We keep hearing from people who come home after a stroke with one hand too weak to open or close. They get a few physio sessions, then nothing. I want an air-driven exercise glove with a small pump unit that sits on the table. Start with a small right hand, fingers up to 50 mm round and thumb up to 65 mm. Plan on 20,000 sets a year.

It has to close the hand and pull it open again: at least 150 degrees of bend over each finger, 95 over the thumb, and a full close in 6 seconds or less at the quickest setting. With its help the hand should hold a 200 g glass. We need three exercises: cycling by itself at nine levels, resisting the user's own grip, and copying the good hand. The sensor glove for the good hand is a separate job and comes with a 3.5 mm plug. A sore finger must be easy to leave out. On pause, power off or a flat battery, the whole hand must go slack within 2 seconds. The other hand does everything, and the top must wipe clean.

Keep the unit within 150 x 135 x 65 mm with the hose off, the whole set under 750 g, and the hose at least 0.8 m. It runs 2 hours on a charge and charges overnight from a 5 V, 2 A USB-C charger. Someone will yank the hose (say 50 N) and knock the unit off a 0.75 m table. We have a machine shop, moulding presses with a toolroom, 3D printers, a cutting and sewing room with forming presses, and a board assembler. Outside suppliers do sheet metal, castings, extrusions and springs, and we buy from the usual pneumatics, battery and fastener catalogues.

## Design

## What the hand asks for

The hardest grip case is the thumb holding the glass. A 200 g glass weighs 1.96 N. With an assumed friction of 0.4 and the thumb against the fingers, the thumb must press with 1.96 / (2 × 0.4) = 2.5 N. Its pad presses about 47 mm from the middle of the first bending group, so it needs 0.12 N m. The four fingers share the same force and need far less each.

The other cases are a 50 N tug on the hose, a fall from the table, and loss of power with the hand closed.

## Pushing and pulling with one air line

| Choice | Options | Result |
|---|---|---|
| Actuator | Bladder in a sewn sleeve | Pushes, but collapses under vacuum. It would need springs to open the hand |
| | Small air cylinder | 41 mm of stroke plus its body is a stiff rod on a finger that must curl |
| | **Bellows on the back** | Pushes under pressure, pulls under vacuum, and bends |
| Leaving out a finger | Two solenoid valves per digit | Ten valves at 18 g instead of two add 144 g: 819 g against the 750 g limit |
| | **One line with a hand cock per digit** | Two reversing valves and one hose; the digits can't be timed separately |
| Holding the bellows | Sewn tunnel | Must be unpicked to change a worn bellows |
| | **Snap-in clips** | More small parts, but the bellows comes out sideways |

## Sizing the bellows

The ring and little bellows start 18.5 mm apart. Crests of 17 mm leave 1.5 mm between them, so there is no room for a larger size. Over the bands they measure 9.5 mm.

- Area at a mean 13 mm: 133 mm².
- Closing at 100 kPa: 13 N. With the axis 12.5 mm above the cloth, that is 0.16 N m when straight. I rate it at 0.14 N m to allow for the curl.
- Opening at -60 kPa: 8 N, or 0.10 N m.
- At the pump's 120 kPa relief: 16 N, or 0.20 N m.

A 190 degree curl lengthens the axis by 3.3 × 12.5 = 41 mm. Six fold groups share it at 7 mm each, and each group's folds hold about 27 mm. On a worn fist, 21 mm from the joints, each gives 11.6 mm. The index, middle and ring bend 190 degrees, the little finger 170 and the thumb 110.

The bellows are bought, blown in one piece from TPU, so they have no joint in them to leak. The cloth under them is the hinge and the wearer's joints are the bearings. There is no motor or reducer on the hand.

## Holding the bellows to cloth

Clips stand every 13.5 mm. Each has an 8 mm mouth that catches the 9.5 mm band. A collar takes the push at the base and a tip seat holds the blind end.

All are fixed by plates under the cloth, whose split pegs pass punched holes and snap into the holder. A clip has one plate. Collars and tip seats have two, because the force acts 12.5 mm up and tries to tip them. There are 28 clips, 5 collars, 5 seats and 48 plates.

The back is cut as 14 panels plus the cuff. They nest closer on the cloth than one spread hand would, at the price of many seams. The panels are butted, so nothing lies thick over a joint. The narrowest seam, from the little finger's back to the cuff, is 17.6 mm long and carries 16 / 17.6 = 0.9 N/mm.

## Cocks, manifold and hose

The index and middle cocks stand 17 mm apart, but their levers are 23 mm long. Two shut levers would collide, so each finger cock leans 14 degrees and the levers pass over one another. Turning one takes about 0.05 N m, or 2.2 N at each end of the lever.

A plain shut-off cock would trap the air of a finger shut off while bent, and could hold a sore finger bent under pressure with the power off. So each cock is a three-way one. When it is shut, a 1.5 mm bore in the side of its plug opens the bellows to the room through a hole in liner and body. A digit's share of a stroke, 130 / 5 = 26 ml, leaves at an estimated mean of 0.1 l/s in about 0.3 s. Between the two settings the bellows is always open to the hose, the room or both. The liner has a single key and the plug a single lug, so neither goes in the wrong way round.

A welded distributor on the wrist splits one hose into five. A 6 x 3 mm tube grips its barb with an estimated 24 N. That is plenty against 2 N of air thrust but not against a 50 N tug, so the hose also gets a crimped ferrule at each end. The tug passes through the distributor into saddles in the manifold lid, then into the base, which is sewn to pad and cuff.

## The table unit

A diaphragm pump doesn't reverse its flow with its motor, so two three-port valves connect either its delivery or its suction to the glove. A third valve is open without current and vents the glove. A pressure sensor sets the nine levels and feels the user's grip in the resistance exercise.

A stroke takes an estimated 130 ml of air. In 5 s that is 1.6 l/min, against the pump's 3.5 l/min. That falls as pressure rises, so the stroke must be worked out from the pump's flow curve.

Power is 3.7 W for the pump, 0.9 for one reversing valve, 0.4 for the vent valve and 0.4 for the electronics: 5.4 W. One 3.7 V, 3.2 Ah cell holds 11.8 Wh, or 2.2 h before losses.

Pump and cell lie in foam sleeves squeezed from 2 to 1.4 mm, with end stops 0.5 mm away. Five touch keys work through one unbroken lens, which wipes clean.

Seven plug-in leads reach the control board under the top. They have slack so that they can be plugged in with the top held 60 mm up. Two of them go to the mirror jack and to the charging board, which also serves the cell. The glove has no wires.

## Pieces at 20,000 sets a year

| Pieces | Material | Process and what it asks |
|---|---|---|
| Back panels, cuff, thumb strap, pull tabs, hook patches, manifold pad | Fabric | Die-cut; the same stroke punches the peg holes |
| Sleeves and pockets | Fabric, 1.5 mm | Shaped on a heated form, with a flat sewing edge |
| Clips, collars, tip seats | PA6 | Moulded; slides form the peg holes |
| Backing plates | Acetal | Moulded; parted through both pegs, no slide |
| Cock bodies, plugs, liners | PP, acetal, silicone | Moulded; core pins for the bores |
| Distributor and lid | PP | Moulded, ultrasonically welded |
| Manifold case, shells, clamps, light mask | ABS | Moulded, with draft |
| Hose plug, air socket | Acetal | Moulded; split along the axis |
| Lens, window film, diffuser, manifold face | PC | Die-cut |
| Boards | FR4 | Etched and populated |
| Touch springs | Phosphor bronze | Coiled; takes solder |

Bought: bellows, pump, valves, sensor, cell, jack, silicone tube, tees, ferrules, O-ring, foam, screws, feet and thread.

## Sew first, snap later

1. Sew the back flat, push the plates through, and tack on pad and manifold base.
2. Sew on the palm side and straps. The pegs stand only 3.8 mm high, so the presser foot has room.
3. Snap the holders onto each bellows, then press them onto their pegs.
4. Push on tubes and cocks from the bellows toward the wrist. Add distributor and hose, then screw on the lid.
5. Join the air parts outside the unit, lay them in the lower shell with the cell, clamp pump and cell, and glue valves and sensor.
6. Build the top, plug in the leads and close four screws. Leak-test the glove through its hose at 150 kPa, then shut each cock: its bellows must go slack.

For service, the hose unplugs, the unit opens from below, and a bellows snaps out of its holders.

## Check against the brief

| Target | Verdict |
|---|---|
| Bend 150 / 95 degrees | Free glove: 170 at the worst finger, 110 at the thumb. To be tested on hands |
| Finger girth 50, thumb 65 mm | Met: 59 at the smallest pocket, 76 |
| Close in 6 s | 5 s by estimate; to be tested |
| Pull the hand open | Not shown: 0.10 N m a digit at -60 kPa; what a stiff hand needs must be measured |
| Hold a 200 g glass | To be tested: 0.14 N m against 0.12, before stiff joints and cloth take their share. If that is over 0.02 N m, the thumb needs a larger bellows |
| Three exercises, nine levels | Sensor, jack and nine-step display provided; control software isn't in the model yet, and is to be tested. Copying moves all open digits together: the buyer must say if that will do |
| Leave out a finger | Met: quarter turn by hand |
| Whole hand slack in 2 s | About 1 s by estimate through the vent valve, and 0.3 s for a finger shut off while bent, which empties through its own cock; to be tested |
| Unit 150 x 135 x 65 mm | Met: 135 x 121 x 57 with the air socket |
| Set under 750 g | Met: 675 g |
| Hose 0.8 m | Met: about 0.9 m |
| 2 h running | Not shown: 2.2 h when new, before losses. A cell that has lost 9% falls short, so one of more than 3.2 Ah is needed |
| Overnight charge | Met: 3.2 Ah / 0.67 A = 4.8 h, about 5.5 h with the taper |
| Top wipes clean | Met: one unbroken lens over keys and display |
| Other hand does everything | To be tested: keys, cocks, cuff and hose plug are laid out for one hand |
| 50 N tug, 0.75 m fall | To be tested, once the hose plug's 6 mm stem is thicker: 50 N sideways, 29.5 mm out, bends it with 71 MPa, over acetal's yield of about 65 |

The bellows are the wearing part. The folds strain by an estimated 35% on the outside of a worn fist, and their life is unproven. They can be changed, but this stays open: the supplier must show their cycle life at that strain, and the buyer say how often a change is bearable.

design.py (build123d, millimetres) builds the pieces and their assembly, and ends with product, the parts list, where each made piece names the folder of its shop programs. Its other words: bodies: what moves as one, the first standing still; joins: how the copies of a body hold; joints: a tree, each at 0 in the pose drawn; stops: copies that meet at the end of a range; cables: drawn only; order: each copy with the way it comes from, and how far; show: about six seconds of the product at work; stands: false if it is held, hung or bolted down; slings: cloth or cord fast to two bodies; yearly: how many are made in a year; spec: the ratings, loads, sizes and flows of such a product; drives: what moves each axis; tools: tool points with their payload. Part 1 of 3:

FILE: design.py
"""Pneumatic hand rehabilitation glove (right hand, size S) with its table pump unit."""

import collections
import functools
import itertools
import math

from build123d import *


BASE = (Align.CENTER, Align.CENTER, Align.MIN)
DRAFT = 1
SHUT_OFF = 3  # draft where steel shuts on steel

# ---------------------------------------------------------------- glove
# The glove's frame: x toward the little finger, y toward the fingertips, z out of the back of the hand.
GLOVE = Pos(171, 17, 41) * Rot(0, 0, 31) * Rot(77, 0, 0)
CLOTH, PALM_CLOTH = 2, 1.5  # neoprene foam faced with stretch polyester
THUMB_ROLL, THUMB_FOLD_R = 50, 4
FOLD = Pos(-31, -24) * Rot(0, 0, 20)  # y runs along the fold between the back and the thumb's flank
FLANK = FOLD * Rot(0, -THUMB_ROLL, 0)
FOLD_TANGENT = (THUMB_FOLD_R + CLOTH) * math.tan(math.radians(THUMB_ROLL / 2))

PITCH = 13.5  # from clip to clip
AIR_Z = 12.5  # bellows axis over the cloth
BOW = 7  # by which a fold group gives sideways where its digit curves
# plane: what the digit lies on; base, heading: of its collar; bows: the way that each fold group gives; hinges: groups that
# lie on the free digit; curl: its whole bend; width, depth, reach: of its pocket, the last beyond the tip seat
DIGITS = {
    "Thumb": dict(plane=FLANK, base=(-10.5, 45.5), heading=-7, bows=(1, 1, 1, 1, 1, 0), hinges=4, curl=110, width=30, depth=21, reach=16),
    "Index": dict(plane=Location(), base=(-30.5, 53.5), heading=8, bows=(0, 0, 0, 0, 0, 0, 0), hinges=6, curl=190, width=26, depth=17, reach=20),
    "Middle": dict(plane=Location(), base=(-6.5, 63.5), heading=-1.5, bows=(0, 0, -1, -1, 0, 0, 0), hinges=6, curl=190, width=25, depth=17, reach=22),
    "Ring": dict(plane=Location(), base=(15, 52.5), heading=-15, bows=(1, 0, -1, -1, 0, 0, 0), hinges=6, curl=190, width=25, depth=17, reach=18),
    "Little": dict(plane=Location(), base=(32.5, 46.5), heading=-17, bows=(0, 0, -1, -1, 0, 0), hinges=6, curl=170, width=24, depth=17, reach=16),
}
FINGERS = ("Index", "Middle", "Ring", "Little")
PANELS = ("cuff", "back", "knuckle", "tip")
SEAM = 5  # a finger's seams lie this far past their clips, the thumb's as far before
ROOT_L, ROOT_TAPER = 9, 2  # a finger widens by this much a side from its root to its sleeve
SLIT = 1  # under the knuckle, between sleeve and pocket
ALLOWANCE = 6  # of sleeves and pockets, flat under the back's edge
THREAD, STITCH_L, STITCH_PITCH, STITCH_INSET, ZIGZAG_W = 0.4, 1.4, 2.4, 2.5, 3

CREST_D, BAND_D, BELLOWS_WALL = 17, 9.5, 0.4
FOLDS, FOLD_GAP = 4, 0.5  # the clear width inside a crest, and between two folds
STUB_D, STUB_BORE, BEAD_D, BEAD_L = 5.6, 2.6, 8.6, 2
CLIP_L, ARCH_D, EYE_D, MOUTH_W, JAW_X, POST_W, POST_H = 6, 15.8, 9.6, 8, 4.6, 14, 7.5
SOLE_T, WINDOW_W, WINDOW_H = 2.4, 10.4, 3.2  # in each post, where the pegs catch
PEG_D, PEG_HOLE_D, PEG_PITCH, PEG_SLOT, PEG_BARB, PEG_HEAD = 3, 3.1, 6, 1.2, 0.4, 1.4
PLATE_W, PLATE_T, CLOTH_SQUEEZE = 5.6, 1, 0.5  # the backing plate under the cloth
HEEL_W, HEEL_L = 12, 9  # behind the collar
NECK_FLANGE_D, NECK_FLANGE_T = 13, 1.2
NECK_ROOT = CLIP_L / 2 + 0.1 + NECK_FLANGE_T
SEAT_W, SEAT_TOP_L, SEAT_L, SEAT_WALL = 16.5, 7, 14, 1.5
SEAT_NECK, SEAT_PLATES = 4.2, (0.5, 0.5 + PEG_PITCH)

# The tubes are stretched by a third on a barb's stem and by half on its ridge: they grip with 0.6 MPa, five times the
# relief pressure, hold about 24 N against 2 N of thrust, and kink only under R 7
TUBE_D, TUBE_BORE, STRETCHED_D = 6, 3, 6.5
BARB_D, BARB_STEM, BARB_TIP, BARB_BORE, BARB_L = 4.6, 4, 3.5, 2.4, 5
FERRULE_D, FERRULE_BORE = 6.8, 6.2  # crimped on each end of the hose; holds about 90 N
BARREL_D, BARREL_Z, PLUG_D = 9, (-6.5, 6.5), 4.6
LEVER_L, LEVER_W, LEVER_T, LEVER_GAP = 23, 3.6, 3, 0.2
LUG_H, LUG_W, COCK_TURN = 2.2, 2, 90
SHINGLE = Rot(0, 14, 0)  # each finger valve leans on its tubes, so that the wings of shut neighbours pass over each other
COCKS = {  # in the order of DIGITS; each stands in line with its bellows, so that no tube bends tighter than R 9
    "Thumb": Pos(-58, -11.5, -1) * Rot(0, 0, 2) * Rot(0, THUMB_ROLL, 0),
    "Index": Pos(-24.5, 31.5, AIR_Z) * Rot(0, 0, 22) * SHINGLE,
    "Middle": Pos(-7.5, 33, AIR_Z) * SHINGLE,
    **{digit: Pos(DIGITS[digit]["base"]) * Rot(0, 0, DIGITS[digit]["heading"]) * Pos(0, -behind, AIR_Z) * SHINGLE for digit, behind in (("Ring", 21.5), ("Little", 19))},
}

PAD_T, PAD_W, PAD_X = 1, 30, -9
# The base is sewn to pad and cuff like a button, through four pairs of holes: a tug of 50 N on the hose puts 35 N on a tack
TACKS, TACK_PITCH, NEEDLE_D = [(PAD_X + x * 10, y * 11.5) for x in (-1, 1) for y in (-1, 1)], 4, 1.8
CASE_SPLIT, CASE_TOP, CASE_WALL, CASE_RIM = 10, 18, 1.8, 2
CASE_HALF_W, CASE_CORNER_X, CASE_Y, CASE_SHOULDER_Y, CASE_R = 31.5, 28, (-17, 21), 15.5, 4.5
GABLE_R, SIDE_RIB, SIDE_RIB_D = 40, (-30.8, 3), 2.6
CASE_SCREWS, DRIVER_HOLE_D = ((-27, -1), (27, -1)), 6  # the driver reaches the first through the cuff
FILM_T = 0.3
GALLERY_L, GALLERY_W, GALLERY_H, GALLERY_WALL, GALLERY_Y = 45.5, 7, 7.6, 1.3, -4.5
SHEAR_BITE, SHEAR_DEPTH = 0.2, 0.8  # of the ultrasonic weld round the distributor's lid
PORT_PITCH = 13
PORTS_X = [(k - 1.5) * PORT_PITCH for k in range(4)]

CUFF_DEPTH, CUFF_FLANK, RELIEF = 38, 5, 3
CUFF_LEFT = (2, 31, 77.5)  # along the fold: wrist edge, end of the wrap, top
WRAP = Pos(2.5, -19) * Rot(0, 0, -15)  # y runs along the line where the cuff turns round the little finger's side
WRAP_L = 52
# The cuff's seam with each finger's back; it keeps clear of the collars' pegs
CUFF_SEAMS = {"Index": [(-39, 57.5), (-28, 59), (-19.5, 55.5)], "Middle": [(-11, 52.5), (-2, 52.5), (5, 56)], "Ring": [(13, 58.5), (25.5, 55)], "Little": [(31, 52.5), (42, 49)]}
CUFF_TOP = [point for points in CUFF_SEAMS.values() for point in points]
WEBS = [(-15, 103), (10.5, 100), (29.5, 80)]
WEB_END = 88  # along the fold
STRAP = FOLD * Pos(10.3, 51)
STRAP_W, TAB_W = 20, 12
STRAP_RUN = [(35.5, 140, 7), (37.3, 40, 7), (38, 0, 0)]  # flat length, then bend and its inside radius
TAB_RUN = [(17, 18, 6), (65.75, -18, 6), (32, 0, 0)]
TABS = {"Middle": 4, "Ring": 12}  # how far each pull tab slants toward the thumb
HOOK_W, HOOK_L, HOOK_T = 10, 20, 0.5
CUFF_HOOK, CUFF_HOOK_W, CUFF_HOOK_L = Pos(-16, 2) * Rot(0, 0, 15), 20, 27  # between the flaps; holds about 50 N

# ---------------------------------------------------------------- pump unit
UNIT_L, UNIT_W, UNIT_H, UNIT_R, WALL = 135, 115, 57, 27, 3
CORNER_X, CORNER_Y = UNIT_L / 2 - UNIT_R, UNIT_W / 2 - UNIT_R
BOTTOM_Z, SEAM_Z, TOP_INSET, BOTTOM_INSET, BOTTOM_R = 1.2, 28.5, 2.4, 4, 5
FLOOR_Z = BOTTOM_Z + WALL
LIP_T, LIP_H = 1.4, 2
PANEL_INSET, PANEL_T, PANEL_TOP, FOIL_T = 7, 2, 56.3, 0.125
DECK_Z = PANEL_TOP - PANEL_T - 2 * FOIL_T
VENTS, VENT_W, VENT_PITCH, VENT_X, VENT_TOP, VENT_DEPTH = 8, 2, 4, 12, 13.5, 10
JACK_D, USB_Y, USB_W, USB_H = 5.4, 4, 9.8, 4  # for a USB-C receptacle 8.94 x 3.26
SOCKET_X, SOCKET_D, SOCKET_BORE, FLANGE_D = 33, 10, 6.8, 14
BOSSES = [(x * 49, y * 41) for x in (-1, 1) for y in (-1, 1)]
FEET = [(x * 40, y * 38) for x in (-1, 1) for y in (-1, 1)]
RUBBER_D, RUBBER_T = 8, 2.2
SCREW_D, SCREW_L, PILOT_D, CLEAR_D, BOSS_D, RIB = 2.9, 9.5, 2.3, 3.2, 6, 1.6
SMALL_D, SMALL_L, SMALL_PILOT, SMALL_CLEAR, SMALL_BOSS = 2.2, 6.5, 1.75, 2.5, 4.8

KEY_SIZES, KEY_PITCH, KEY_Y, STROKE = (12, 12, 13.5, 12, 12), 18.3, -28, 1.2
KEYS = [((k - 2) * KEY_PITCH, KEY_Y) for k in range(5)]
DIGIT_X, DIGIT_Y, DIGIT_W, DIGIT_H, SEGMENT_W = (-18.5, -7, 7, 18.5), 17, 7.4, 14, 1.7
BAR_STEPS, BAR_R, BAR_Y, BAR_ANGLE = 9, 80, -8, 4.1
LAMPS = [(-13, 2), (0, 2), (13, 2), (33, 14), (33, 22), (13, 30), (17.5, 30), (22, 30)]  # modes, run, pause, charge
MASK_X, MASK_Y, MASK_H = (-29, 37), (-13, 34), 6
MASK_PEGS = ((-26, 30), (33, -9))
BOARD_T, BOARD_L, BOARD_W = 1.6, 92, 80
BOARD_Z = DECK_Z - MASK_H - BOARD_T
BOARD_Y = 1
BOARD_SCREWS = [(-41.5, -17), (41.5, -17), (-41.5, 31), (41.5, 31)]
BOARD_CORNER = 8
SPRING_D, SPRING_WIRE, SPRING_FREE = 8, 0.6, 7.5
PLUGS = {"valve B": (42, -8), "valve A": (42, 0.5), "pump": (42, 9), "supply": (42, 21.5), "mirror": (-42, -8), "sensor": (-42, 21), "vent": (-33, 20)}  # JST PH, pins along y
PLUG_PITCH, PLUG_H = 2, 6
CHARGER_X, CHARGER_Y, CHARGER_Z = (47, 66), (-12, 28), SEAM_Z - 1.65 - BOARD_T
CHARGER_SCREWS = ((58, -7.5), (58, 23.5))
CHARGER_PLUGS = {"cell": (50.5, 22), "supply": (50.5, -4)}
USB_TONGUE = 13
BUZZER, SOUND_HOLES, SOUND_HOLE_D, SOUND_R = (10.5, -32), 5, 1.8, 3.2

PUMP_X, PUMP_Y, PUMP_Z = -58, -20, 21
MOTOR_D, MOTOR_L, HEAD_L, NOZZLE_GAP, FOAM_T, FOAM_L = 27.7, 38, 24, 12, 2, 26
SOLENOID_W, SOLENOID_L, SOLENOID_H, SOLENOID_HEAD = 13, 20, 15, 9
SOLENOID_X, SOLENOID_PITCH = 21, 16
SOLENOIDS = [Pos(SOLENOID_X, PUMP_Y, PUMP_Z - NOZZLE_GAP / 2), Pos(SOLENOID_X + SOLENOID_PITCH, PUMP_Y, PUMP_Z + NOZZLE_GAP / 2)]
TEE_HUB, TEE_Y, TEE_PITCH = 3.5, 1.5, math.hypot(SOLENOID_PITCH, NOZZLE_GAP)
LINK_L = TEE_PITCH - 2 * TEE_HUB
BRANCH = Pos(SOLENOID_X, TEE_Y + TEE_PITCH, PUMP_Z - NOZZLE_GAP / 2)  # the tee for vent valve and pressure sensor
VENT = BRANCH * Pos(0, TEE_HUB + LINK_L + SOLENOID_HEAD / 2) * Rot(0, 0, -90)
SENSOR, SENSOR_W, SENSOR_T = BRANCH * Pos(TEE_HUB + LINK_L, 0) * Rot(0, 0, 90), 11, 6
CELL_D, CELL_L, CELL_X, CELL_Y, CELL_Z = 18.6, 68, -54, 24, 17  # 18650 with its protection board
# Pump and cell each lie in a foam sleeve, which cradles and clamp squeeze by 30%: its middle, and the diameter inside it
MOUNTS = {"Pump": ((PUMP_X + 24, PUMP_Y, PUMP_Z), MOTOR_D), "Cell": ((CELL_X + CELL_L / 2, CELL_Y, CELL_Z), CELL_D)}
FOAM_SQUEEZE, CRADLES, CRADLE_PITCH = 0.6, 4, 5
CLAMP_W, CLAMP_T, CLAMP_LIFT, CLAMP_REACH, CLAMP_EAR = 14, 2.5, 1, 7.5, 4.5
STOP_L, STOP_Z, END_PLAY = 8, 11, 0.5  # ribs that take a knock along the pump or the cell
JACK_W, JACK_L, JACK_H = 8, 12, 7


# ---------------------------------------------------------------- shared geometry
def at(place, x=0, y=0, z=0):
    return (place * Pos(x, y, z)).position


def way(place, x=0, y=0, z=0):
    return at(place, x, y, z) - place.position


def xy(place, x=0, y=0):
    return tuple(at(place, x, y))[:2]


def spun(points, plane=Plane.XZ):
    """The solid that an outline of (radius, length) sweeps about the plane's y axis."""
    with BuildPart(mode=Mode.PRIVATE) as part:
        with BuildSketch(plane):
            Polygon(*points, align=None)
        revolve(axis=Axis(plane.origin, plane.y_dir))
    return part.part


def barb(start):
    """The outline of a hose barb for 3 mm bore, from its root to its tip."""
    ridge = start + BARB_L / 2
    return [(BARB_STEM / 2, start), (BARB_STEM / 2, ridge - 0.2), (BARB_D / 2, ridge), (BARB_TIP / 2, start + BARB_L)]


def nipple(start, root=0):
    """A solid barb along y."""
    return spun([(0, root), *([(BARB_STEM / 2, root)] if root < start else []), *barb(start), (0, start + BARB_L)], Plane.XY)


def folded(run):
    """The section of cloth that starts along x under the axis: rows of flat length, bend to the right, inside radius."""
    place, outer, inner = Location(), [], []
    for length, angle, radius in run:
        ahead = place * Pos(length, 0)
        if length:
            outer.append(Edge.make_line(at(place), at(ahead)))
            inner.append(Edge.make_line(at(place, 0, -CLOTH), at(ahead, 0, -CLOTH)))
        place = ahead
        if angle:
            centre = -radius - CLOTH if angle > 0 else radius
            arc = [place * Pos(0, centre) * Rot(0, 0, -angle * f) * Pos(0, -centre) for f in (0, 0.5, 1)]
            outer.append(Edge.make_three_point_arc(*(at(p) for p in arc)))
            inner.append(Edge.make_three_point_arc(*(at(p, 0, -CLOTH) for p in arc)))
            place = arc[-1]
    ends = [Edge.make_line(at(p), at(p, 0, -CLOTH)) for p in (Location(), place)]
    return Face(Wire(outer + inner + ends)), place


def stations(digit):
    """Collar, clips and tip seat in the digit's plane, each square to the bellows there."""
    places = [Pos(DIGITS[digit]["base"]) * Rot(0, 0, DIGITS[digit]["heading"])]
    for bow in DIGITS[digit]["bows"]:
        half = Rot(0, 0, bow * BOW / 2)
        places.append(places[-1] * half * Pos(0, PITCH) * half)
    return places


def groups(digit):
    """The start of each fold group."""
    return [place * Rot(0, 0, bow * BOW / 2) for place, bow in zip(stations(digit), DIGITS[digit]["bows"])]


def plates(digit):
    """The backing plates: the number of each one's holder, and its place. A clip has one, collar and tip seat have two."""
    places = stations(digit)
    rows = [(-PEG_PITCH, 0), *[(0,)] * (len(places) - 2), SEAT_PLATES]
    return [(k, place * Pos(0, y)) for k, (place, row) in enumerate(zip(places, rows)) for y in row]


def holders(digit, panel):
    """The numbers of the digit's holders that stand on the cuff, its back, its knuckle panel or its tip panel."""
    count = len(stations(digit))
    if digit in FINGERS:
        starts = (0, int(digit != "Middle"), count - 4, count - 2, count)
    else:
        starts = (0, 3, 4, 4, count)
    k = PANELS.index(panel)
    return range(starts[k], starts[k + 1])


def peg_holes(digit, panel, frame=Location()):
    """Where that panel is punched, seen from a frame in the digit's plane."""
    return [xy(frame.inverse() * place, side * PEG_PITCH / 2) for k, place in plates(digit) if k in holders(digit, panel) for side in (-1, 1)]


def seam(digit):
    return SEAM if digit in FINGERS else -SEAM


def tip_start(digit):
    """Where the digit's tip panel starts, in the digit's plane."""
    return stations(digit)[-1] * Pos(0, seam(digit) - 2 * PITCH)


def knuckle_start(digit):
    return tip_start(digit) * Pos(0, -2 * PITCH)


def root_edge(digit, side):
    """A knuckle panel's edge from the finger's root to its sleeve."""
    half = DIGITS[digit]["width"] / 2
    return [(side * (half - ROOT_TAPER), 0), (side * half, ROOT_L)]


def on_digit(digit, place):
    return GLOVE * DIGITS[digit]["plane"] * place


# ---------------------------------------------------------------- cloth
def back_edges(digit):
    """The left and the right edge of a finger's back, each from the cuff to the finger's root."""
    (left, _), (right, shoulder) = ([xy(knuckle_start(digit), *point) for point in root_edge(digit, side)] for side in (-1, 1))
    return {
        "Index": ([xy(FOLD, 21, WEB_END), (-44, 72), (-43, 79), (-44, 87), left], [WEBS[0], (-17.5, 103.5), (-20, 105), shoulder, right]),
        "Middle": ([WEBS[0], (-13.5, 104.5), left], [WEBS[1], (8.5, 101.5), right]),
        "Ring": ([WEBS[1], (12.5, 100), left], [WEBS[2], (29.5, 83), right]),
        "Little": ([WEBS[2], left], [(44.5, 58), right]),
    }[digit]


def add_peg_holes(digit, panel, frame=Location()):
    with Locations(*peg_holes(digit, panel, frame)):
        Cylinder(PEG_D / 2, CLOTH, align=(Align.CENTER, Align.CENTER, Align.MAX), mode=Mode.SUBTRACT)


def make_finger_back(digit):
    left, right = back_edges(digit)
    first, last = (CUFF_TOP.index(CUFF_SEAMS[digit][k]) for k in (0, -1))
    with BuildPart() as back:
        with BuildSketch():
            Polygon(*CUFF_TOP[max(first - 1, 0):last + 1], *right, *left[::-1], align=None)
        extrude(amount=CLOTH, dir=(0, 0, -1))
        add_peg_holes(digit, "back")
    return back.part


THUMB_WEB = [xy(FOLD, FOLD_TANGENT, CUFF_LEFT[2]), CUFF_TOP[0], xy(FOLD, 21, WEB_END), xy(FOLD, FOLD_TANGENT, WEB_END)]
THUMB_SEAM = [(-22, CUFF_LEFT[2]), (-FOLD_TANGENT, CUFF_LEFT[2])]
THUMB_FLANK = [*THUMB_SEAM, (-FOLD_TANGENT, WEB_END + 8), *(xy(tip_start("Thumb"), side * DIGITS["Thumb"]["width"] / 2) for side in (1, -1))]
ACROSS_FOLD = Plane(origin=(FOLD_TANGENT, 0, 0), x_dir=(-1, 0, 0), z_dir=(0, 1, 0))


def add_fold(start, end):
    """The bend between the back and the thumb's flank."""
    section = folded([(0, THUMB_ROLL, THUMB_FOLD_R)])[0]
    extrude(FOLD * ACROSS_FOLD.offset(start).location * section, amount=end - start, dir=way(FOLD, y=1))


def add_panel(place, outline):
    """A flat stretch of cloth under the plane of place."""
    extrude(place * Face(Wire.make_polygon(outline)), amount=CLOTH, dir=way(place, z=-1))


def make_thumb_back():
    with BuildPart() as back:
        add_panel(Location(), THUMB_WEB)
        add_fold(CUFF_LEFT[2], WEB_END)
        add_panel(FLANK, THUMB_FLANK)
        with Locations(FLANK):
            add_peg_holes("Thumb", "back")
    return back.part


def tip_straight(digit):
    """From the last seam to the centre of the round end."""
    return 2 * PITCH - seam(digit) + DIGITS[digit]["reach"] - DIGITS[digit]["width"] / 2


def make_knuckle_panel(digit):
    half = DIGITS[digit]["width"] / 2
    with BuildPart() as panel:
        with BuildSketch():
            Polygon(*root_edge(digit, 1), (half, 2 * PITCH), (-half, 2 * PITCH), *root_edge(digit, -1)[::-1], align=None)
        extrude(amount=-CLOTH)
        add_peg_holes(digit, "knuckle", knuckle_start(digit))
    return panel.part


def tip_edge(digit, inset=0):
    half, straight = DIGITS[digit]["width"] / 2 - inset, tip_straight(digit)
    with BuildLine(mode=Mode.PRIVATE) as edge:
        Line((-half, 0), (-half, straight))
        ThreePointArc((-half, straight), (0, straight + half), (half, straight))
        Line((half, straight), (half, 0))
    return edge.wire()


def make_tip_panel(digit):
    with BuildPart() as panel:
        extrude(Face(tip_edge(digit).close()), amount=CLOTH, dir=(0, 0, -1))
        add_peg_holes(digit, "tip", tip_start(digit))
    return panel.part


SLEEVE_L = 2 * PITCH - ROOT_L - SLIT


def belly(digit, inset=0):
    """Half the outline of a finger's palm side with its seam allowance turned outward, inset from the cloth's outside."""
    edge, ledge = DIGITS[digit]["width"] / 2 - inset, inset - CLOTH - PALM_CLOTH
    half = edge - ALLOWANCE + PALM_CLOTH
    with BuildSketch(mode=Mode.PRIVATE) as section:
        Rectangle(half, DIGITS[digit]["depth"] - inset, align=(Align.MIN, Align.MAX))
        Rectangle(edge, -ledge, align=(Align.MIN, Align.MAX))
        for corner, radius in (((half, inset - DIGITS[digit]["depth"]), half - 1), ((half, ledge), 0.5 + inset), ((edge, ledge), PALM_CLOTH - inset)):
            if radius:
                fillet(section.vertices().sort_by_distance(corner)[0], radius)
    return section.sketch.face()


def palm_section(digit):
    with BuildSketch(mode=Mode.PRIVATE) as section:
        add(belly(digit))
        add(belly(digit, PALM_CLOTH), mode=Mode.SUBTRACT)
        Rectangle(DIGITS[digit]["width"], 2 * CLOTH, mode=Mode.SUBTRACT)
    return section.sketch.face()


def add_trough(section, length, toe):
    """Half a section and its mirror image along y, closed by a round toe or open at both ends."""
    side = Plane.XZ.offset(-length) * section
    extrude([side, side.mirror(Plane.YZ)], amount=length, dir=(0, -1, 0))
    if toe:
        revolve(side, axis=Axis((0, length, 0), (0, 0, 1)), revolution_arc=180)


def make_finger_sleeve(digit):
    """It passes under the finger. Its 14 stitches take 0.7 N each when the hand is opened, and 2 N from a tug of 30 N on a tab."""
    with BuildPart() as sleeve:
        add_trough(palm_section(digit), SLEEVE_L, toe=False)
    return sleeve.part


def make_fingertip(digit):
    """The palm side of a fingertip, sewn through its allowance round the edge of the tip panel. A finger opens it
    out to the stitches, to a girth of 59 to 62 mm (the thumb 76) before the cloth stretches."""
    with BuildPart() as pocket:
        add_trough(palm_section(digit), tip_straight(digit), toe=True)
    return pocket.part


def make_stitching(path, depth=CLOTH):
    """A row of stitches through the cloth under z = 0, along a wire, and the bobbin thread that locks them."""
    count = round(path.length / STITCH_PITCH)
    spots = [(k + 0.5) / count for k in range(count)]
    with BuildPart() as row:
        with BuildSketch(Plane.XY.offset(-depth)):
            trace(path.edges(), THREAD / 2)
        extrude(amount=THREAD / 2, dir=(0, 0, 1))
        with BuildSketch(Plane.XY.offset(-depth)):
            with Locations(*(Pos(path @ t) * Rot(0, 0, math.degrees(math.atan2((path % t).Y, (path % t).X))) for t in spots)):
                Rectangle(STITCH_L, THREAD)
        extrude(amount=depth + THREAD / 2)
    return row.part


def make_zigzag(points):
    """A zigzag stitch astride a line, sunk in the cloth under z = 0."""
    path = Wire.make_polygon(points, close=False)
    count = round(1.5 * path.length / STITCH_PITCH)
    spots = [path @ (k / count) for k in range(count + 1)]
    normals = [(after - before).normalized().rotate(Axis.Z, 90) for before, after in zip([spots[0], *spots], [*spots[1:], spots[-1]])]
    right, left = ([spot + out * ((-1) ** k * ZIGZAG_W / 2 + side * THREAD) for k, (spot, out) in enumerate(zip(spots, normals))] for side in (-1, 1))
    with BuildPart() as row:
        with BuildSketch(Plane.XY.offset(THREAD / 4)):
            Polygon(*right, *left[::-1], align=None)
        extrude(amount=CLOTH / 2, dir=(0, 0, -1))
    return row.part


def make_blind_seam(points):
    """The same stitch from the palm side: it goes half through the cloth, and doesn't show on the back."""
    with BuildPart() as row:
        add(make_zigzag(points).mirror(Plane.XY.offset(-CLOTH / 2)))
    return row.part


def across(length):
    return [(-length / 2, 0), (length / 2, 0)]


def side_seam(digit):
    """Between a finger's back and its neighbour on the thumb's side, and on to the finger's root."""
    web, (root, _) = back_edges(digit)[0][0], root_edge(digit, -1)
    return [CUFF_TOP[CUFF_TOP.index(CUFF_SEAMS[digit][0]) - 1], (web[0], web[1] - STITCH_INSET), xy(knuckle_start(digit), root[0] + STITCH_INSET)]


def hem(points, side):
    """The line of stitches inside an edge that has the cloth on its left (1) or right (-1)."""
    edge = Edge.make_spline([Vector(point) for point in points])
    return Wire([Edge.make_three_point_arc(*(edge @ t + (edge % t).rotate(Axis.Z, 90 * side) * STITCH_INSET for t in (0, 0.5, 1)))])


def straight_seam(length):
    return Wire([Edge.make_line((0, 0), (0, length))])


def patch_seam():
    outline = Wire.make_rect(HOOK_W - 2, HOOK_L - 2)
    return outline.fillet_2d(2, outline.vertices())


# The cuff turns round the wrist from both sides; the flap on the little finger's side closes over the other.
LEFT_R = (CUFF_DEPTH - CLOTH - HOOK_T - CUFF_FLANK * math.sin(math.radians(THUMB_ROLL))) / (1 + math.cos(math.radians(THUMB_ROLL))) - CLOTH
RIGHT_R = CUFF_DEPTH / 2 - CLOTH
LEFT_END = (LEFT_R + CLOTH) * math.sin(math.radians(THUMB_ROLL)) - CUFF_FLANK * math.cos(math.radians(THUMB_ROLL))
CUFF_BACK = [xy(FOLD, FOLD_TANGENT, CUFF_LEFT[0]), (-4, -22), xy(WRAP, 0, -RELIEF), xy(WRAP, 0, WRAP_L + RELIEF), (37, 34.5), (41, 41), *CUFF_TOP[::-1], xy(FOLD, FOLD_TANGENT, CUFF_LEFT[2])]
CUFF_LOBE = [(-FOLD_TANGENT, CUFF_LEFT[0]), *THUMB_SEAM[::-1], (-19.5, 36), (-17.5, CUFF_LEFT[1] + RELIEF), (-CUFF_FLANK, CUFF_LEFT[1] + RELIEF), (-CUFF_FLANK, CUFF_LEFT[0])]
INNER_FLAP = [(LEFT_END, CUFF_LEFT[0]), (LEFT_END + 16, CUFF_LEFT[0] - 4), (LEFT_END + 34, CUFF_LEFT[1] - 2), (LEFT_END, CUFF_LEFT[1])]
OUTER_FLAP = [(0, 0), (0, WRAP_L), (-36, 45), (-46, 39), (-51, 28), (-49, 14), (-43, 3), (-33, -2), (-20, -2)]


def make_wrist_band():
    with BuildPart() as band:
        add_panel(Location(), CUFF_BACK)
        add_fold(CUFF_LEFT[0], CUFF_LEFT[2])
        add_panel(FLANK, CUFF_LOBE)
        left = Plane(origin=(-CUFF_FLANK, CUFF_LEFT[0], 0), x_dir=(-1, 0, 0), z_dir=(0, 1, 0))
        extrude(FLANK * left.location * folded([(0, 180 - THUMB_ROLL, LEFT_R)])[0], amount=CUFF_LEFT[1] - CUFF_LEFT[0], dir=way(FOLD, y=1))
        add_panel(FOLD * Pos(0, 0, 2 * CLOTH + HOOK_T - CUFF_DEPTH), INNER_FLAP)
        extrude(WRAP * Plane.XZ.location * folded([(0, 180, RIGHT_R)])[0], amount=WRAP_L, dir=way(WRAP, y=1))
        add_panel(WRAP * Pos(0, 0, CLOTH - CUFF_DEPTH), OUTER_FLAP)
        with Locations(CASE_SCREWS[0]):
            Cylinder(DRIVER_HOLE_D / 2, 3 * CLOTH, mode=Mode.SUBTRACT)
        for digit in DIGITS:
            if holders(digit, "cuff"):
                with Locations(DIGITS[digit]["plane"]):
                    add_peg_holes(digit, "cuff")
    return band.part


def strap_end(run):
    """The far end of a strap: y along it, z out of the face that is on top at its start."""
    return Plane.YZ.location * folded(run)[1] * Plane.YZ.location.inverse()


def strap(run, width):
    """A strap along y that starts under z = 0, with round ends."""
    with BuildPart(mode=Mode.PRIVATE) as band:
        extrude(Plane.YZ * folded(run)[0], amount=width / 2, both=True)
        for end in (Rot(0, 0, 180), strap_end(run)):
            with BuildSketch(Plane(end * Pos(0, -width / 2, 0))):
                Rectangle(width, width / 2, align=(Align.CENTER, Align.MIN))
                Circle(width / 2, mode=Mode.SUBTRACT)
            extrude(amount=-CLOTH, mode=Mode.SUBTRACT)
    return band.part


def make_thumb_strap():
    with BuildPart() as band:
        add(strap(STRAP_RUN, STRAP_W))
    return band.part


def make_pull_tab():
    with BuildPart() as band:
        add(strap(TAB_RUN, TAB_W))
    return band.part


def make_hook_patch(width=HOOK_W, length=HOOK_L):
    with BuildPart() as patch:
        with BuildSketch():
            RectangleRounded(width, length, 2)
        extrude(amount=HOOK_T)
    return patch.part


def make_manifold_pad():
    with BuildPart() as pad:
        with BuildSketch():
            RectangleRounded(PAD_W, PAD_W, 3)
        extrude(amount=PAD_T)
    return pad.part


# ---------------------------------------------------------------- bellows, clips
# Each bellows is bought whole: one blown piece of TPU from its barb to its blind end, with no joint in it.
# On a fist a group grows by 11.6 mm of the 27 that its folds hold: 27% strain on the axis, 35% outside, and it stays round to -90 kPa.
FOLD_PITCH = 2 * (FOLD_GAP + BELLOWS_WALL)
CRESTS = [PITCH / 2 + (k - (FOLDS - 1) / 2) * FOLD_PITCH for k in range(FOLDS)]
TIP_WALL = PITCH - CLIP_L / 2
TIP_END = TIP_WALL + SEAT_WALL + 0.2 + BEAD_L


def add_folds(start, end, wall):
    """The inside of a fold group, or with its wall the outside, as a line of (radius, length) from start to end."""
    crest, root = FOLD_GAP / 2 + wall, FOLD_GAP / 2 + BELLOWS_WALL - wall
    outer, inner = CREST_D / 2 - BELLOWS_WALL - FOLD_GAP / 2, BAND_D / 2 + FOLD_GAP / 2
    Line(start, foot := (inner - root, CRESTS[0] - FOLD_PITCH / 2))
    TangentArc(foot, (inner, CRESTS[0] - crest), tangent=(0, 1))
    for middle in CRESTS:
        Line((inner, middle - crest), (outer, middle - crest))
        ThreePointArc((outer, middle - crest), (outer + crest, middle), (outer, middle + crest))
        Line((outer, middle + crest), flank := (inner, middle + crest))
        foot = (inner - root, middle + FOLD_PITCH / 2)
        if middle < CRESTS[-1]:
            ThreePointArc(flank, foot, (inner, middle + FOLD_PITCH - crest))
    if end[1] > foot[1]:
        TangentArc(flank, foot, tangent=(-1, 0))
    Line(foot if end[1] > foot[1] else flank, end)


def make_bellows_group(bow=0):
    """Four folds, from the middle of one band to the middle of the next."""
    outside, inside = BAND_D / 2, BAND_D / 2 - BELLOWS_WALL
    with BuildPart() as bellows:
        with BuildSketch():
            with BuildLine():
                add_folds((outside, -1), (outside, PITCH + 1), BELLOWS_WALL)
                add_folds((inside, -1), (inside, PITCH + 1), 0)
                for y in (-1, PITCH + 1):
                    Line((inside, y), (outside, y))
            make_face()
        revolve(axis=Axis.Y)
        split(bisect_by=Plane((0, 0, 0), z_dir=Vector(0, 1).rotate(Axis.Z, -bow / 2)))
        split(bisect_by=Plane((0, PITCH, 0), z_dir=Vector(0, -1).rotate(Axis.Z, bow / 2)))
    return bellows.part


def make_bellows_tip():
    """The last four folds, and the blind stub whose bead lies in the tip seat."""
    outside, inside, last, bead = BAND_D / 2, BAND_D / 2 - BELLOWS_WALL, CRESTS[-1] + FOLD_GAP / 2, TIP_END - BEAD_L
    with BuildPart() as bellows:
        with BuildSketch():
            with BuildLine():
                Line((inside, 0), (outside, 0))
                add_folds((outside, 0), shoulder := (outside, last + BELLOWS_WALL), BELLOWS_WALL)
                add_folds((inside, 0), bore := (STUB_BORE / 2, last), 0)
                Polyline(shoulder, (outside - 0.4, TIP_WALL), (STUB_D / 2, TIP_WALL), (STUB_D / 2, bead), (BEAD_D / 2, bead), (BEAD_D / 2 - 0.5, TIP_END),
                         (0, TIP_END), (0, TIP_END - 1.2), (STUB_BORE / 2, TIP_END - 1.2), bore)
            make_face()
        revolve(axis=Axis.Y)
    return bellows.part


def make_bellows_neck():
    """The open end with its barb. Its flange takes the bellows' pull to the back of the collar."""
    outside, inside, flange, bore, face = BAND_D / 2, BAND_D / 2 - BELLOWS_WALL, NECK_FLANGE_D / 2, BARB_BORE / 2 - 0.1, NECK_FLANGE_T - NECK_ROOT
    with BuildPart() as neck:
        with BuildSketch():
            Polygon((inside, 0), (outside, 0), (outside, face), (flange, face), (flange, -NECK_ROOT), *((r, -y) for r, y in barb(NECK_ROOT)),
                    (bore, -NECK_ROOT - BARB_L), (bore, face), (inside, face), align=None)
        revolve(axis=Axis.Y)
    return neck.part


def make_backing_plate():
    """It lies under the cloth and squeezes it by a quarter against a holder. Its two split pegs pass punched holes and
    catch square on the holder's sole: 3.5% strain as they go in, and they hold about 60 N"""
    top, radius = CLOTH_SQUEEZE - CLOTH, PEG_D / 2
    with BuildPart() as plate:
        with BuildSketch(Plane.XY.offset(top)):
            SlotCenterToCenter(PEG_PITCH, PLATE_W)
        extrude(amount=-PLATE_T)
        fillet(plate.edges().group_by(Axis.Z)[0], 0.6)
        with GridLocations(PEG_PITCH, 0, 2, 1):
            add(spun([(0, top), (radius, top), (radius, SOLE_T), (0, SOLE_T)]))
            with GridLocations(2 * PEG_BARB, 0, 2, 1):
                add(spun([(0, SOLE_T), (radius, SOLE_T), (radius, SOLE_T + 0.3), (radius - 0.6, SOLE_T + PEG_HEAD), (0, SOLE_T + PEG_HEAD)]))
        with BuildSketch(Plane.XZ):
            with Locations(*((side * PEG_PITCH / 2, top) for side in (-1, 1))):
                RectangleRounded(PEG_SLOT, POST_H, 0.4, align=(Align.CENTER, Align.MIN))
        extrude(amount=PLATE_W, both=True, mode=Mode.SUBTRACT)
    return plate.part


def add_sole_holes(rows):
    with Locations(*((side * PEG_PITCH / 2, y) for y in rows for side in (-1, 1))):
        add(spun([(0, 0), (PEG_HOLE_D / 2 + 0.3, 0), (PEG_HOLE_D / 2, 0.5), (PEG_HOLE_D / 2, SOLE_T + 0.2), (0, SOLE_T + 0.2)]), mode=Mode.SUBTRACT)


def add_arch():
    """An arch on a post. The eye's mouth opens toward the thumb's side, with a lead-in."""
    low, high, lip = AIR_Z - MOUTH_W / 2, AIR_Z + MOUTH_W / 2, 1.2 - JAW_X
    with BuildSketch(Plane.XZ) as face:
        Rectangle(POST_W, AIR_Z, align=(Align.CENTER, Align.MIN))
        with Locations((0, AIR_Z)):
            Circle(ARCH_D / 2)
    extrude(face.sketch, amount=CLIP_L / 2, both=True, taper=DRAFT)
    with BuildSketch(Plane.XZ) as eye:
        with Locations((0, AIR_Z)):
            Circle(EYE_D / 2)
        Polygon((0, low), (0, high), (lip, high), (-JAW_X, high + 0.6), (-JAW_X, high + 5), (-ARCH_D, high + 5), (-ARCH_D, POST_H), (-JAW_X - 0.6, POST_H), (lip, low), align=None)
        with Locations((0, SOLE_T)):
            RectangleRounded(WINDOW_W, WINDOW_H, 0.3, align=(Align.CENTER, Align.MIN))
    extrude(eye.sketch, amount=CLIP_L / 2, both=True, taper=-DRAFT, mode=Mode.SUBTRACT)


def make_clip():
    """The band lifts its hook with 6.4 N at a full curl; that opens the mouth by 0.25 of the 1.5 mm by which it catches."""
    with BuildPart() as clip:
        add_arch()
        add_sole_holes([0])
    return clip.part


def make_base_collar():
    """The first fold pushes on its face. With a second plate under its heel, the 0.2 N m at the relief put 20 N on a plate."""
    with BuildPart() as collar:
        with BuildSketch(Plane.XZ):
            Rectangle(HEEL_W, SOLE_T, align=(Align.CENTER, Align.MIN))
        extrude(amount=HEEL_L, taper=DRAFT)
        chamfer(collar.edges().group_by(Axis.Y)[0].filter_by(Axis.Z), 1.8)
        add_arch()
        with BuildSketch(Plane.XZ.offset(CLIP_L / 2)):  # a hood over the neck's flange
            with Locations((0, AIR_Z)):
                Circle(ARCH_D / 2 - 0.2)
                Circle(NECK_FLANGE_D / 2 + 0.2, mode=Mode.SUBTRACT)
                Rectangle(ARCH_D, ARCH_D, align=Align.MIN, mode=Mode.INTERSECT)
        extrude(amount=NECK_FLANGE_T, taper=DRAFT)
        add_sole_holes([0, -PEG_PITCH])
    return collar.part


def seat_pocket():
    """The room in a tip seat, open toward the little finger, where the bellows' bead slides in."""
    rear, top = -CLIP_L / 2, AIR_Z + BEAD_D / 2 + 0.3
    with BuildPart(mode=Mode.PRIVATE) as pocket:
        with BuildSketch(Plane.YZ.offset(2.5 - SEAT_W / 2)):
            Polygon((rear + SEAT_WALL + 0.1, SOLE_T), (rear + SEAT_L - 2, SOLE_T), (rear + SEAT_L - 3.7, AIR_Z - 3), (rear + SEAT_TOP_L - 0.4, top), (rear + SEAT_WALL + 0.1, top), align=None)
        extrude(amount=SEAT_W, taper=-0.6)
    return pocket.part


def seat_keyhole(length):
    """The slot in a tip seat's rear wall. Its neck is 0.7 a side narrower than the stub, which is squeezed through it."""
    with BuildPart(mode=Mode.PRIVATE) as keyhole:
        with BuildSketch(Plane.XZ.offset(CLIP_L / 2 - SEAT_WALL - 0.3)):
            with Locations((0, AIR_Z)):
                Circle(STUB_D / 2)
                edge = [(0, SEAT_NECK / 2), (STUB_D / 2, SEAT_NECK / 2), (SEAT_W / 2 + 1, STUB_D / 2 + 0.7)]
                Polygon(*((x, -y) for x, y in edge), *edge[::-1], align=None)
        extrude(amount=length)
    return keyhole.part


def make_tip_seat():
    """One plate holds its rear down against the push (17 N), another its nose against the pull (12 N)."""
    rear, height = -CLIP_L / 2, AIR_Z + SEAT_W / 2
    with BuildPart() as seat:
        with BuildSketch(Plane.YZ):
            with BuildLine():
                Polyline((rear + SEAT_TOP_L - 0.6, height + 1), (rear, height + 1), (rear, 0), (rear + SEAT_L, 0))
                ThreePointArc((rear + SEAT_L, 0), (rear + SEAT_L - 2.2, height / 2), (rear + SEAT_TOP_L - 0.6, height + 1))
            make_face()
        extrude(amount=SEAT_W / 2, both=True, taper=0.6)
        with BuildSketch(Plane.XZ) as arch:
            Rectangle(SEAT_W, height, align=(Align.CENTER, Align.MIN))
            fillet(arch.vertices().group_by(Axis.Y)[-1], SEAT_W / 2 - 0.25)
        extrude(amount=SEAT_L, both=True, mode=Mode.INTERSECT)
        fillet([edge for edge in seat.edges() if min(v.Y for v in edge.vertices()) > 0 and abs(edge.center().X) > 0.1 and edge.center().Z > 1], 0.5)  # round the nose
        add(seat_pocket(), mode=Mode.SUBTRACT)
        add(seat_keyhole(CLIP_L), mode=Mode.SUBTRACT)
        add_sole_holes(SEAT_PLATES)
    return seat.part


# ---------------------------------------------------------------- finger valves
COCK_REACH = BARREL_D / 2 + BARB_L
# The greased plug squeezes a silicone liner by 24%: that seals it and holds its setting with about 0.05 N m
LINER_D, LINER_BORE, LINER_L, LINER_KEY = 6.6, 4.1, 4.8, (3.7, 1.4)  # a single key, from the axis outward
BLEED_D = 1.5
RUN_FIT, SNAP_Z, LUG_Z = 0.1, BARREL_Z[0] + 1.2, BARREL_Z[1] - LUG_H
PRONG_GAP, PRONG_ROOT, PRONG_HOOK = 2.6, -2.2, 0.4  # two prongs keep the plug in


def barrel_bore():
    low, high = BARREL_Z
    land, liner, shoulder = PLUG_D / 2 + RUN_FIT, LINER_D / 2, -LINER_L / 2
    return [(0, low), (liner - 0.1, low), (liner - 0.15, SNAP_Z), (land, SNAP_Z), (land + 0.03, shoulder), (liner - 0.08, shoulder), (liner + 0.02, high - 0.3), (liner + 0.3, high), (0, high)]


def bleed(turn):
    """A side bore from the axis outward, turned from the bellows' barb. The plug's lies opposite the one in liner and body;
    a quarter turn brings it to the bellows, which then opens to the room while the hose is shut."""
    return Rot(0, 0, turn) * spun([(0, 0), (BLEED_D / 2 - 0.05, 0), (BLEED_D / 2 + 0.05, BARREL_D), (0, BARREL_D)], Plane.XY)


def make_valve_body():
    low, high = BARREL_Z
    with BuildPart() as body:
        add(spun([(0, low), (BARREL_D / 2 + 0.5, low), (BARREL_D / 2 + 0.5, low + 1.2), (BARREL_D / 2, low + 1.5), (BARREL_D / 2, high), (0, high)]))
        with PolarLocations(0, 2):
            add(nipple(BARREL_D / 2))
        add(spun(barrel_bore()), mode=Mode.SUBTRACT)
        add_rib((-LINER_KEY[0] / 2, 0), *LINER_KEY, high, -LINER_L / 2, Mode.SUBTRACT, 0.5)
        with PolarLocations(0, 2):
            add(spun([(0, 0), (BARB_BORE / 2 - 0.1, 0), (BARB_BORE / 2, COCK_REACH), (0, COCK_REACH)], Plane.XY), mode=Mode.SUBTRACT)
        add(bleed(-90), mode=Mode.SUBTRACT)
        with Locations((-LUG_W / 2, LUG_W / 2, LUG_Z)):  # room for the lug's quarter turn; the plug fits only one way round
            Box(BARREL_D, BARREL_D, LUG_H, align=(Align.MIN, Align.MAX, Align.MIN), mode=Mode.SUBTRACT)
    return body.part


def make_valve_liner():
    with BuildPart() as liner:
        with BuildSketch():
            Circle(LINER_D / 2)
            Rectangle(*LINER_KEY, align=(Align.MAX, Align.CENTER))
            Circle(LINER_BORE / 2, mode=Mode.SUBTRACT)
        extrude(amount=LINER_L / 2, both=True)
        add(bleed(-90), mode=Mode.SUBTRACT)
        Cylinder(BARB_BORE / 2, BARREL_D, rotation=(90, 0, 0), mode=Mode.SUBTRACT)
    return liner.part


def plug_recess():
    top = BARREL_Z[1] + LEVER_GAP + LEVER_T
    return spun([(0, 2.6), (1.2, 2.6), (1.4, top - 1.2), (2.6, top - 1.1), (2.8, top), (0, top)])


def make_valve_plug():
    low, high = BARREL_Z
    hub, stem, journal, lugs, catch = high + LEVER_GAP, PLUG_D / 2, LINER_D / 2 - RUN_FIT, LUG_Z + LEVER_GAP, SNAP_Z - RUN_FIT
    with BuildPart() as plug:
        with BuildSketch(Plane.XY.offset(hub)):
            Circle(BARREL_D / 2)
            with BuildLine():
                tip, root = LEVER_W / 2 - 0.4, LEVER_W / 2 + 0.3
                FilletPolyline((root, 0), (tip, LEVER_L / 2), (-tip, LEVER_L / 2), (-root, 0), (-tip, -LEVER_L / 2), (tip, -LEVER_L / 2), radius=1.1, close=True)
            make_face()
        extrude(amount=LEVER_T)
        fillet(plug.edges().group_by(Axis.Z)[-1], 0.6)
        add(spun([(0, catch), (stem, catch), (stem, lugs), (journal, lugs), (journal, hub), (0, hub)]))
        with Locations((0, PRONG_HOOK), (0, -PRONG_HOOK)):
            add(spun([(0, low), (stem - 0.5, low), (stem, catch - 0.2), (stem, catch), (0, catch)]))
        with Locations((0, 0, PRONG_ROOT)):
            Box(BARREL_D, PRONG_GAP, high, align=(Align.CENTER, Align.CENTER, Align.MAX), mode=Mode.SUBTRACT)
        with Locations((0, 0, lugs)):
            Box(BARREL_D / 2 - 0.2, LUG_W, LUG_H, align=(Align.MIN, Align.CENTER, Align.MIN))
        add(bleed(90), mode=Mode.SUBTRACT)
        Cylinder(BARB_BORE / 2, BARREL_D, rotation=(90, 0, 0), mode=Mode.SUBTRACT)
        add(plug_recess(), mode=Mode.SUBTRACT)
    return plug.part


# ---------------------------------------------------------------- manifold
GALLERY = Pos(0, GALLERY_Y, CASE_SPLIT)
PORTS = [*(Pos(x, 0) for x in PORTS_X), *(Pos(x, 0) * Rot(0, 0, 180) for x in (PORTS_X[0], PORTS_X[-1]))]  # four fingers, thumb, hose
GALLERY_TOP = GALLERY_H / 2 - GALLERY_WALL / 2
CASE_NOTCHES = [(-19.5, 8), (-7, 7.5), (6.5, 7.5), (22.5, 10.5)]  # where the finger tubes leave: x, width


def gallery_room():
    with BuildPart(mode=Mode.PRIVATE) as room:
        with BuildSketch(Plane.XY.offset(GALLERY_TOP)):
            RectangleRounded(GALLERY_L - 2 * GALLERY_WALL, GALLERY_W - 2 * GALLERY_WALL, 0.8)
        extrude(amount=-(GALLERY_TOP + GALLERY_H / 2 - GALLERY_WALL), taper=DRAFT)
    return room.part


def port_pin():
    return spun([(0, 0), (BARB_BORE / 2 - 0.1, 0), (BARB_BORE / 2, GALLERY_W / 2 + BARB_L), (0, GALLERY_W / 2 + BARB_L)], Plane.XY)


def make_distributor():
    with BuildPart() as gallery:
        with BuildSketch():
            RectangleRounded(GALLERY_L, GALLERY_W, 1)
        extrude(amount=GALLERY_TOP, taper=DRAFT)
        with BuildSketch():
            RectangleRounded(GALLERY_L, GALLERY_W, 1)
        extrude(amount=-GALLERY_H / 2, taper=DRAFT)
        with Locations(*PORTS):
            add(nipple(GALLERY_W / 2))
            add(port_pin(), mode=Mode.SUBTRACT)
        add(gallery_room(), mode=Mode.SUBTRACT)
    return gallery.part


def make_distributor_lid():
    """It is welded in ultrasonically, with a shear joint: its step is wider than the trough, and melts into the walls until the rim seats."""
    length, width = GALLERY_L - 2 * GALLERY_WALL, GALLERY_W - 2 * GALLERY_WALL
    with BuildPart() as lid:
        with BuildSketch():
            RectangleRounded(GALLERY_L - 0.1, GALLERY_W - 0.1, 1)
        extrude(amount=GALLERY_WALL, taper=DRAFT)
        with BuildSketch():
            RectangleRounded(length + 2 * SHEAR_BITE, width + 2 * SHEAR_BITE, 0.8 + SHEAR_BITE)
        extrude(amount=-SHEAR_DEPTH, taper=DRAFT)
        with BuildSketch(Plane.XY.offset(-SHEAR_DEPTH)):  # locates it for welding
            RectangleRounded(length - 0.1, width - 0.1, 0.8)
        extrude(amount=-0.6, taper=5)
    return lid.part


def case_outline(inset=0):
    low, high = CASE_Y
    with BuildSketch(mode=Mode.PRIVATE) as outline:
        with BuildLine():
            Line((-CASE_CORNER_X, low), (CASE_CORNER_X, low))
            for side in (-1, 1):
                ThreePointArc((side * CASE_CORNER_X, low), (side * CASE_HALF_W, (low + CASE_SHOULDER_Y) / 2), (side * CASE_CORNER_X, CASE_SHOULDER_Y))
            Polyline((-CASE_CORNER_X, CASE_SHOULDER_Y), (0, high), (CASE_CORNER_X, CASE_SHOULDER_Y))
        make_face()
        fillet(outline.vertices().filter_by(lambda v: abs(v.X) > CASE_CORNER_X - 1), CASE_R)
        fillet(outline.vertices().sort_by(Axis.Y)[-1], GABLE_R)
        if inset:
            offset(amount=-inset)
    return outline.sketch.face()

def case_body(side, inset=0):
    """The lid's (1) or the base's (-1) solid from the split, or its room."""
    depth = (CASE_TOP - CASE_SPLIT if side > 0 else CASE_SPLIT - PAD_T) - inset
    with BuildPart(mode=Mode.PRIVATE) as body:
        with BuildSketch(Plane.XY.offset(CASE_SPLIT)):
            add(case_outline(inset))
        extrude(amount=side * depth, taper=SHUT_OFF)
        fillet(body.edges().group_by(Axis.Z)[-1 if side > 0 else 0], 0.5 if inset else 1)
    return body.part


def add_case_notches():
    with BuildSketch(Plane.XZ.offset(-CASE_SHOULDER_Y + 4.5)) as front:
        for x, width in CASE_NOTCHES:
            with Locations((x, CASE_SPLIT + 1.2)):
                RectangleRounded(width, TUBE_D + 3, TUBE_D / 2)
    extrude(front.sketch, amount=-10, mode=Mode.SUBTRACT)
    with BuildSketch(Plane.XZ.offset(-CASE_Y[0] - 4)) as rear:
        with Locations((PORTS_X[0] - 0.3, CASE_SPLIT)):
            RectangleRounded(TUBE_D + 1.6, TUBE_D + 1.6, TUBE_D / 2 + 0.5)
        with Locations((PORTS_X[-1], CASE_SPLIT)):
            Circle(FERRULE_D / 2 + 0.15)
    extrude(rear.sketch, amount=6, mode=Mode.SUBTRACT)


def add_post(centres, diameter, root, tip, mode=Mode.ADD, draft=DRAFT):
    """Round bosses or holes that measure diameter at tip and widen toward root."""
    wide = diameter / 2 + abs(tip - root) * math.tan(math.radians(draft))
    with Locations(*centres):
        add(spun([(0, root), (wide, root), (diameter / 2, tip), (0, tip)]), mode=mode)


def add_rib(centre, length, width, root, tip, mode=Mode.ADD, draft=0.6):
    """A rib that measures length by width at tip and thickens toward root."""
    with BuildSketch(Plane.XY.offset(tip)) as crest:
        with Locations(centre):
            Rectangle(length, width)
    extrude(crest.sketch, amount=root - tip, taper=-draft, mode=mode)


CASE_HEAD_Z = CASE_SPLIT - 1.8


def make_manifold_base():
    floor = PAD_T + CASE_WALL
    with BuildPart() as base:
        add(case_body(-1))
        add_post([SIDE_RIB], SIDE_RIB_D, CASE_SPLIT, PAD_T + 2)
        add(case_body(-1, CASE_WALL), mode=Mode.SUBTRACT)
        add_post(CASE_SCREWS, 7.2, floor - 0.5, CASE_SPLIT)
        for x in (-PORT_PITCH, PORT_PITCH):  # rails on which the distributor slides into its tubes
            add_rib((x, GALLERY_Y), 1.2, GALLERY_W + 3, floor - 0.5, CASE_SPLIT - GALLERY_H / 2)
        add_post([(x + side * TACK_PITCH / 2, y) for x, y in TACKS for side in (-1, 1)], NEEDLE_D, floor, PAD_T, Mode.SUBTRACT, SHUT_OFF)
        add_case_notches()
        add_post(CASE_SCREWS, 4.6, PAD_T, CASE_HEAD_Z, Mode.SUBTRACT)
        add_post(CASE_SCREWS, SMALL_CLEAR, CASE_HEAD_Z, CASE_SPLIT, Mode.SUBTRACT)
    return base.part


def make_manifold_lid():
    ceiling = CASE_TOP - CASE_WALL
    with BuildPart() as lid:
        add(case_body(1))
        add_post([SIDE_RIB], SIDE_RIB_D, CASE_SPLIT, CASE_TOP - 2)
        add(case_body(1, CASE_WALL), mode=Mode.SUBTRACT)
        add_post(CASE_SCREWS, SMALL_BOSS, ceiling + 0.5, CASE_SPLIT)
        for x, y in CASE_SCREWS:  # each boss is webbed to the wall
            add_rib((x + math.copysign(1.6, x), y), 3.2, SMALL_BOSS - 0.6, ceiling + 0.5, CASE_SPLIT)
        for x in (-PORT_PITCH, 0, PORT_PITCH):  # saddles that hold the distributor down, and against the hose's pull
            add_rib((x, GALLERY_Y), 1.1, GALLERY_W + 7, ceiling + 0.5, CASE_SPLIT + 0.5)
            add_rib((x, GALLERY_Y), 3, GALLERY_W + 0.2, CASE_SPLIT, CASE_SPLIT + GALLERY_TOP + GALLERY_WALL + 0.1, Mode.SUBTRACT, SHUT_OFF)
        add_case_notches()
        add_post(CASE_SCREWS, SMALL_PILOT, CASE_SPLIT, ceiling, Mode.SUBTRACT, 0.5)
        with BuildSketch(Plane.XY.offset(CASE_TOP)):
            add(case_outline(CASE_RIM))
        extrude(amount=-FILM_T, mode=Mode.SUBTRACT)
    return lid.part


def make_manifold_face():
    with BuildPart() as film:
        extrude(case_outline(CASE_RIM + 0.5), amount=FILM_T, dir=(0, 0, 1))
    return film.part


# ---------------------------------------------------------------- tubes
def tube_end():
    """The length of tube that is stretched over a barb."""
    bore, outside, shoulder = BARB_STEM / 2 - 0.05, STRETCHED_D / 2, BARB_L - 1.5
    return spun([(bore, 0), (outside, 0), (outside, shoulder), (TUBE_D / 2, BARB_L), (TUBE_BORE / 2, BARB_L), (bore, shoulder)], Plane.XY)


def make_tube(start, end, through=()):
    """Tube 6 x 3 pushed over two barbs. start, end: each barb's root, with y toward its tip; through: (point, way) between."""
    ends = [(at(start, y=BARB_L), way(start, y=1)), *((Vector(p), Vector(w).normalized()) for p, w in through), (at(end, y=BARB_L), way(end, y=-1))]
    with BuildPart() as tube:
        with BuildLine() as path:
            for (a, out), (b, into) in zip(ends, ends[1:]):
                chord = b - a
                if chord.normalized().dot(out) > 0.99999 and out.dot(into) > 0.99999:
                    Line(a, b)
                else:
                    handle = chord.length / (3 * math.cos(math.radians(out.get_angle(into)) / 4) ** 2)
                    Bezier(a, a + out * handle, b - into * handle, b)
        with BuildSketch(Plane(ends[0][0], z_dir=ends[0][1])):
            Circle(TUBE_D / 2)
            Circle(TUBE_BORE / 2, mode=Mode.SUBTRACT)
        sweep(path=path.wire())
        with Locations(start, end):
            add(tube_end())
    return tube.part


BACKWARD = Rot(0, 0, 180)


def make_bellows_tube(digit):
    return make_tube(COCKS[digit] * Pos(0, BARREL_D / 2), DIGITS[digit]["plane"] * stations(digit)[0] * Pos(0, -NECK_ROOT, AIR_Z) * BACKWARD)


def make_valve_tube(digit):
    port = GALLERY * PORTS[(*FINGERS, "Thumb").index(digit)] * Pos(0, GALLERY_W / 2)
    loop = [((-41, -36.5, 2.5), (-1, 0, -0.25))] if digit == "Thumb" else []
    return make_tube(port, COCKS[digit] * BACKWARD * Pos(0, BARREL_D / 2), loop)


SOCKET = Pos(SOCKET_X, UNIT_W / 2, SEAM_Z)  # on the rear wall, y outward
SOCKET_IN, SOCKET_OUT, PLUG_NOSE, PLUG_GRIP = 9.5, 6, 12, 27
GROOVE_Y, GROOVE_W, ORING, PLUG_COLLAR_D = -3, 2.1, (4.5, 1.5), 8.8
# Two arms catch square behind the socket's ridge and rock on thin webs. A pinch of 6 N on their ribbed tails lifts the
# hooks 0.3 clear; a collar on the stem stops the tails
RIDGE_R, RIDGE_Y, CATCH, FLANGE_T = 5.4, 4.2, 0.6, 1.6
ARM_X, ARM_T, ARM_W, STEM_D, WEB_Y, WEB_T = RIDGE_R + 0.1, 2, 5.6, 6, 20, 1.2
GRIP_RIBS, GRIP_PITCH, GRIP_R = 4, 2.2, 0.5
HOSE_ENDS = [GLOVE * GALLERY * PORTS[-1] * Pos(0, GALLERY_W / 2), SOCKET * Pos(0, SOCKET_OUT + PLUG_GRIP)]
HOSE_RUN = Pos(200, -10) * Rot(0, 0, 13)  # the hose runs forward along -y
HOSE_REACH, HOSE_LOOP_R = 215, 18


def make_hose():
    low, high, loop = TUBE_D / 2, 1.5 * TUBE_D + 0.2, -HOSE_REACH - 3 * HOSE_LOOP_R
    drop = GLOVE * GALLERY * PORTS[-1]
    lying = [(0, 0, high, 0, -1), (0, -HOSE_REACH, high, 0, -1), (HOSE_LOOP_R, loop, TUBE_D, 0, -1), (0, loop - HOSE_LOOP_R, low, -1, 0),
             (-HOSE_LOOP_R, loop, low, 0, 1), (0, -HOSE_REACH, low, 0, 1), (0, 75, low, 0, 1)]
    route = [(at(drop, y=13.5), way(drop, y=1)), *((at(HOSE_RUN, x, y, z), way(HOSE_RUN, u, v)) for x, y, z, u, v in lying), ((130, 122, low), (-1, 0, 0)), ((62, 122, 17), (-1, 0, 0.3))]
    return make_tube(*HOSE_ENDS, route)


def make_ferrule():
    with BuildPart() as ferrule:
        add(spun([(FERRULE_BORE / 2, 0), (FERRULE_D / 2, 0), (FERRULE_D / 2, BARB_L), (FERRULE_BORE / 2, BARB_L)], Plane.XY))
    return ferrule.part


def plug_bore():
    """It narrows from both ends to where the two core pins meet."""
    nose, tail = SOCKET_OUT - PLUG_NOSE, SOCKET_OUT + PLUG_GRIP + BARB_L
    return [(BARB_BORE / 2 + 0.15, nose), (BARB_BORE / 2 - 0.15, (nose + tail) / 2), (BARB_BORE / 2 + 0.05, tail)]
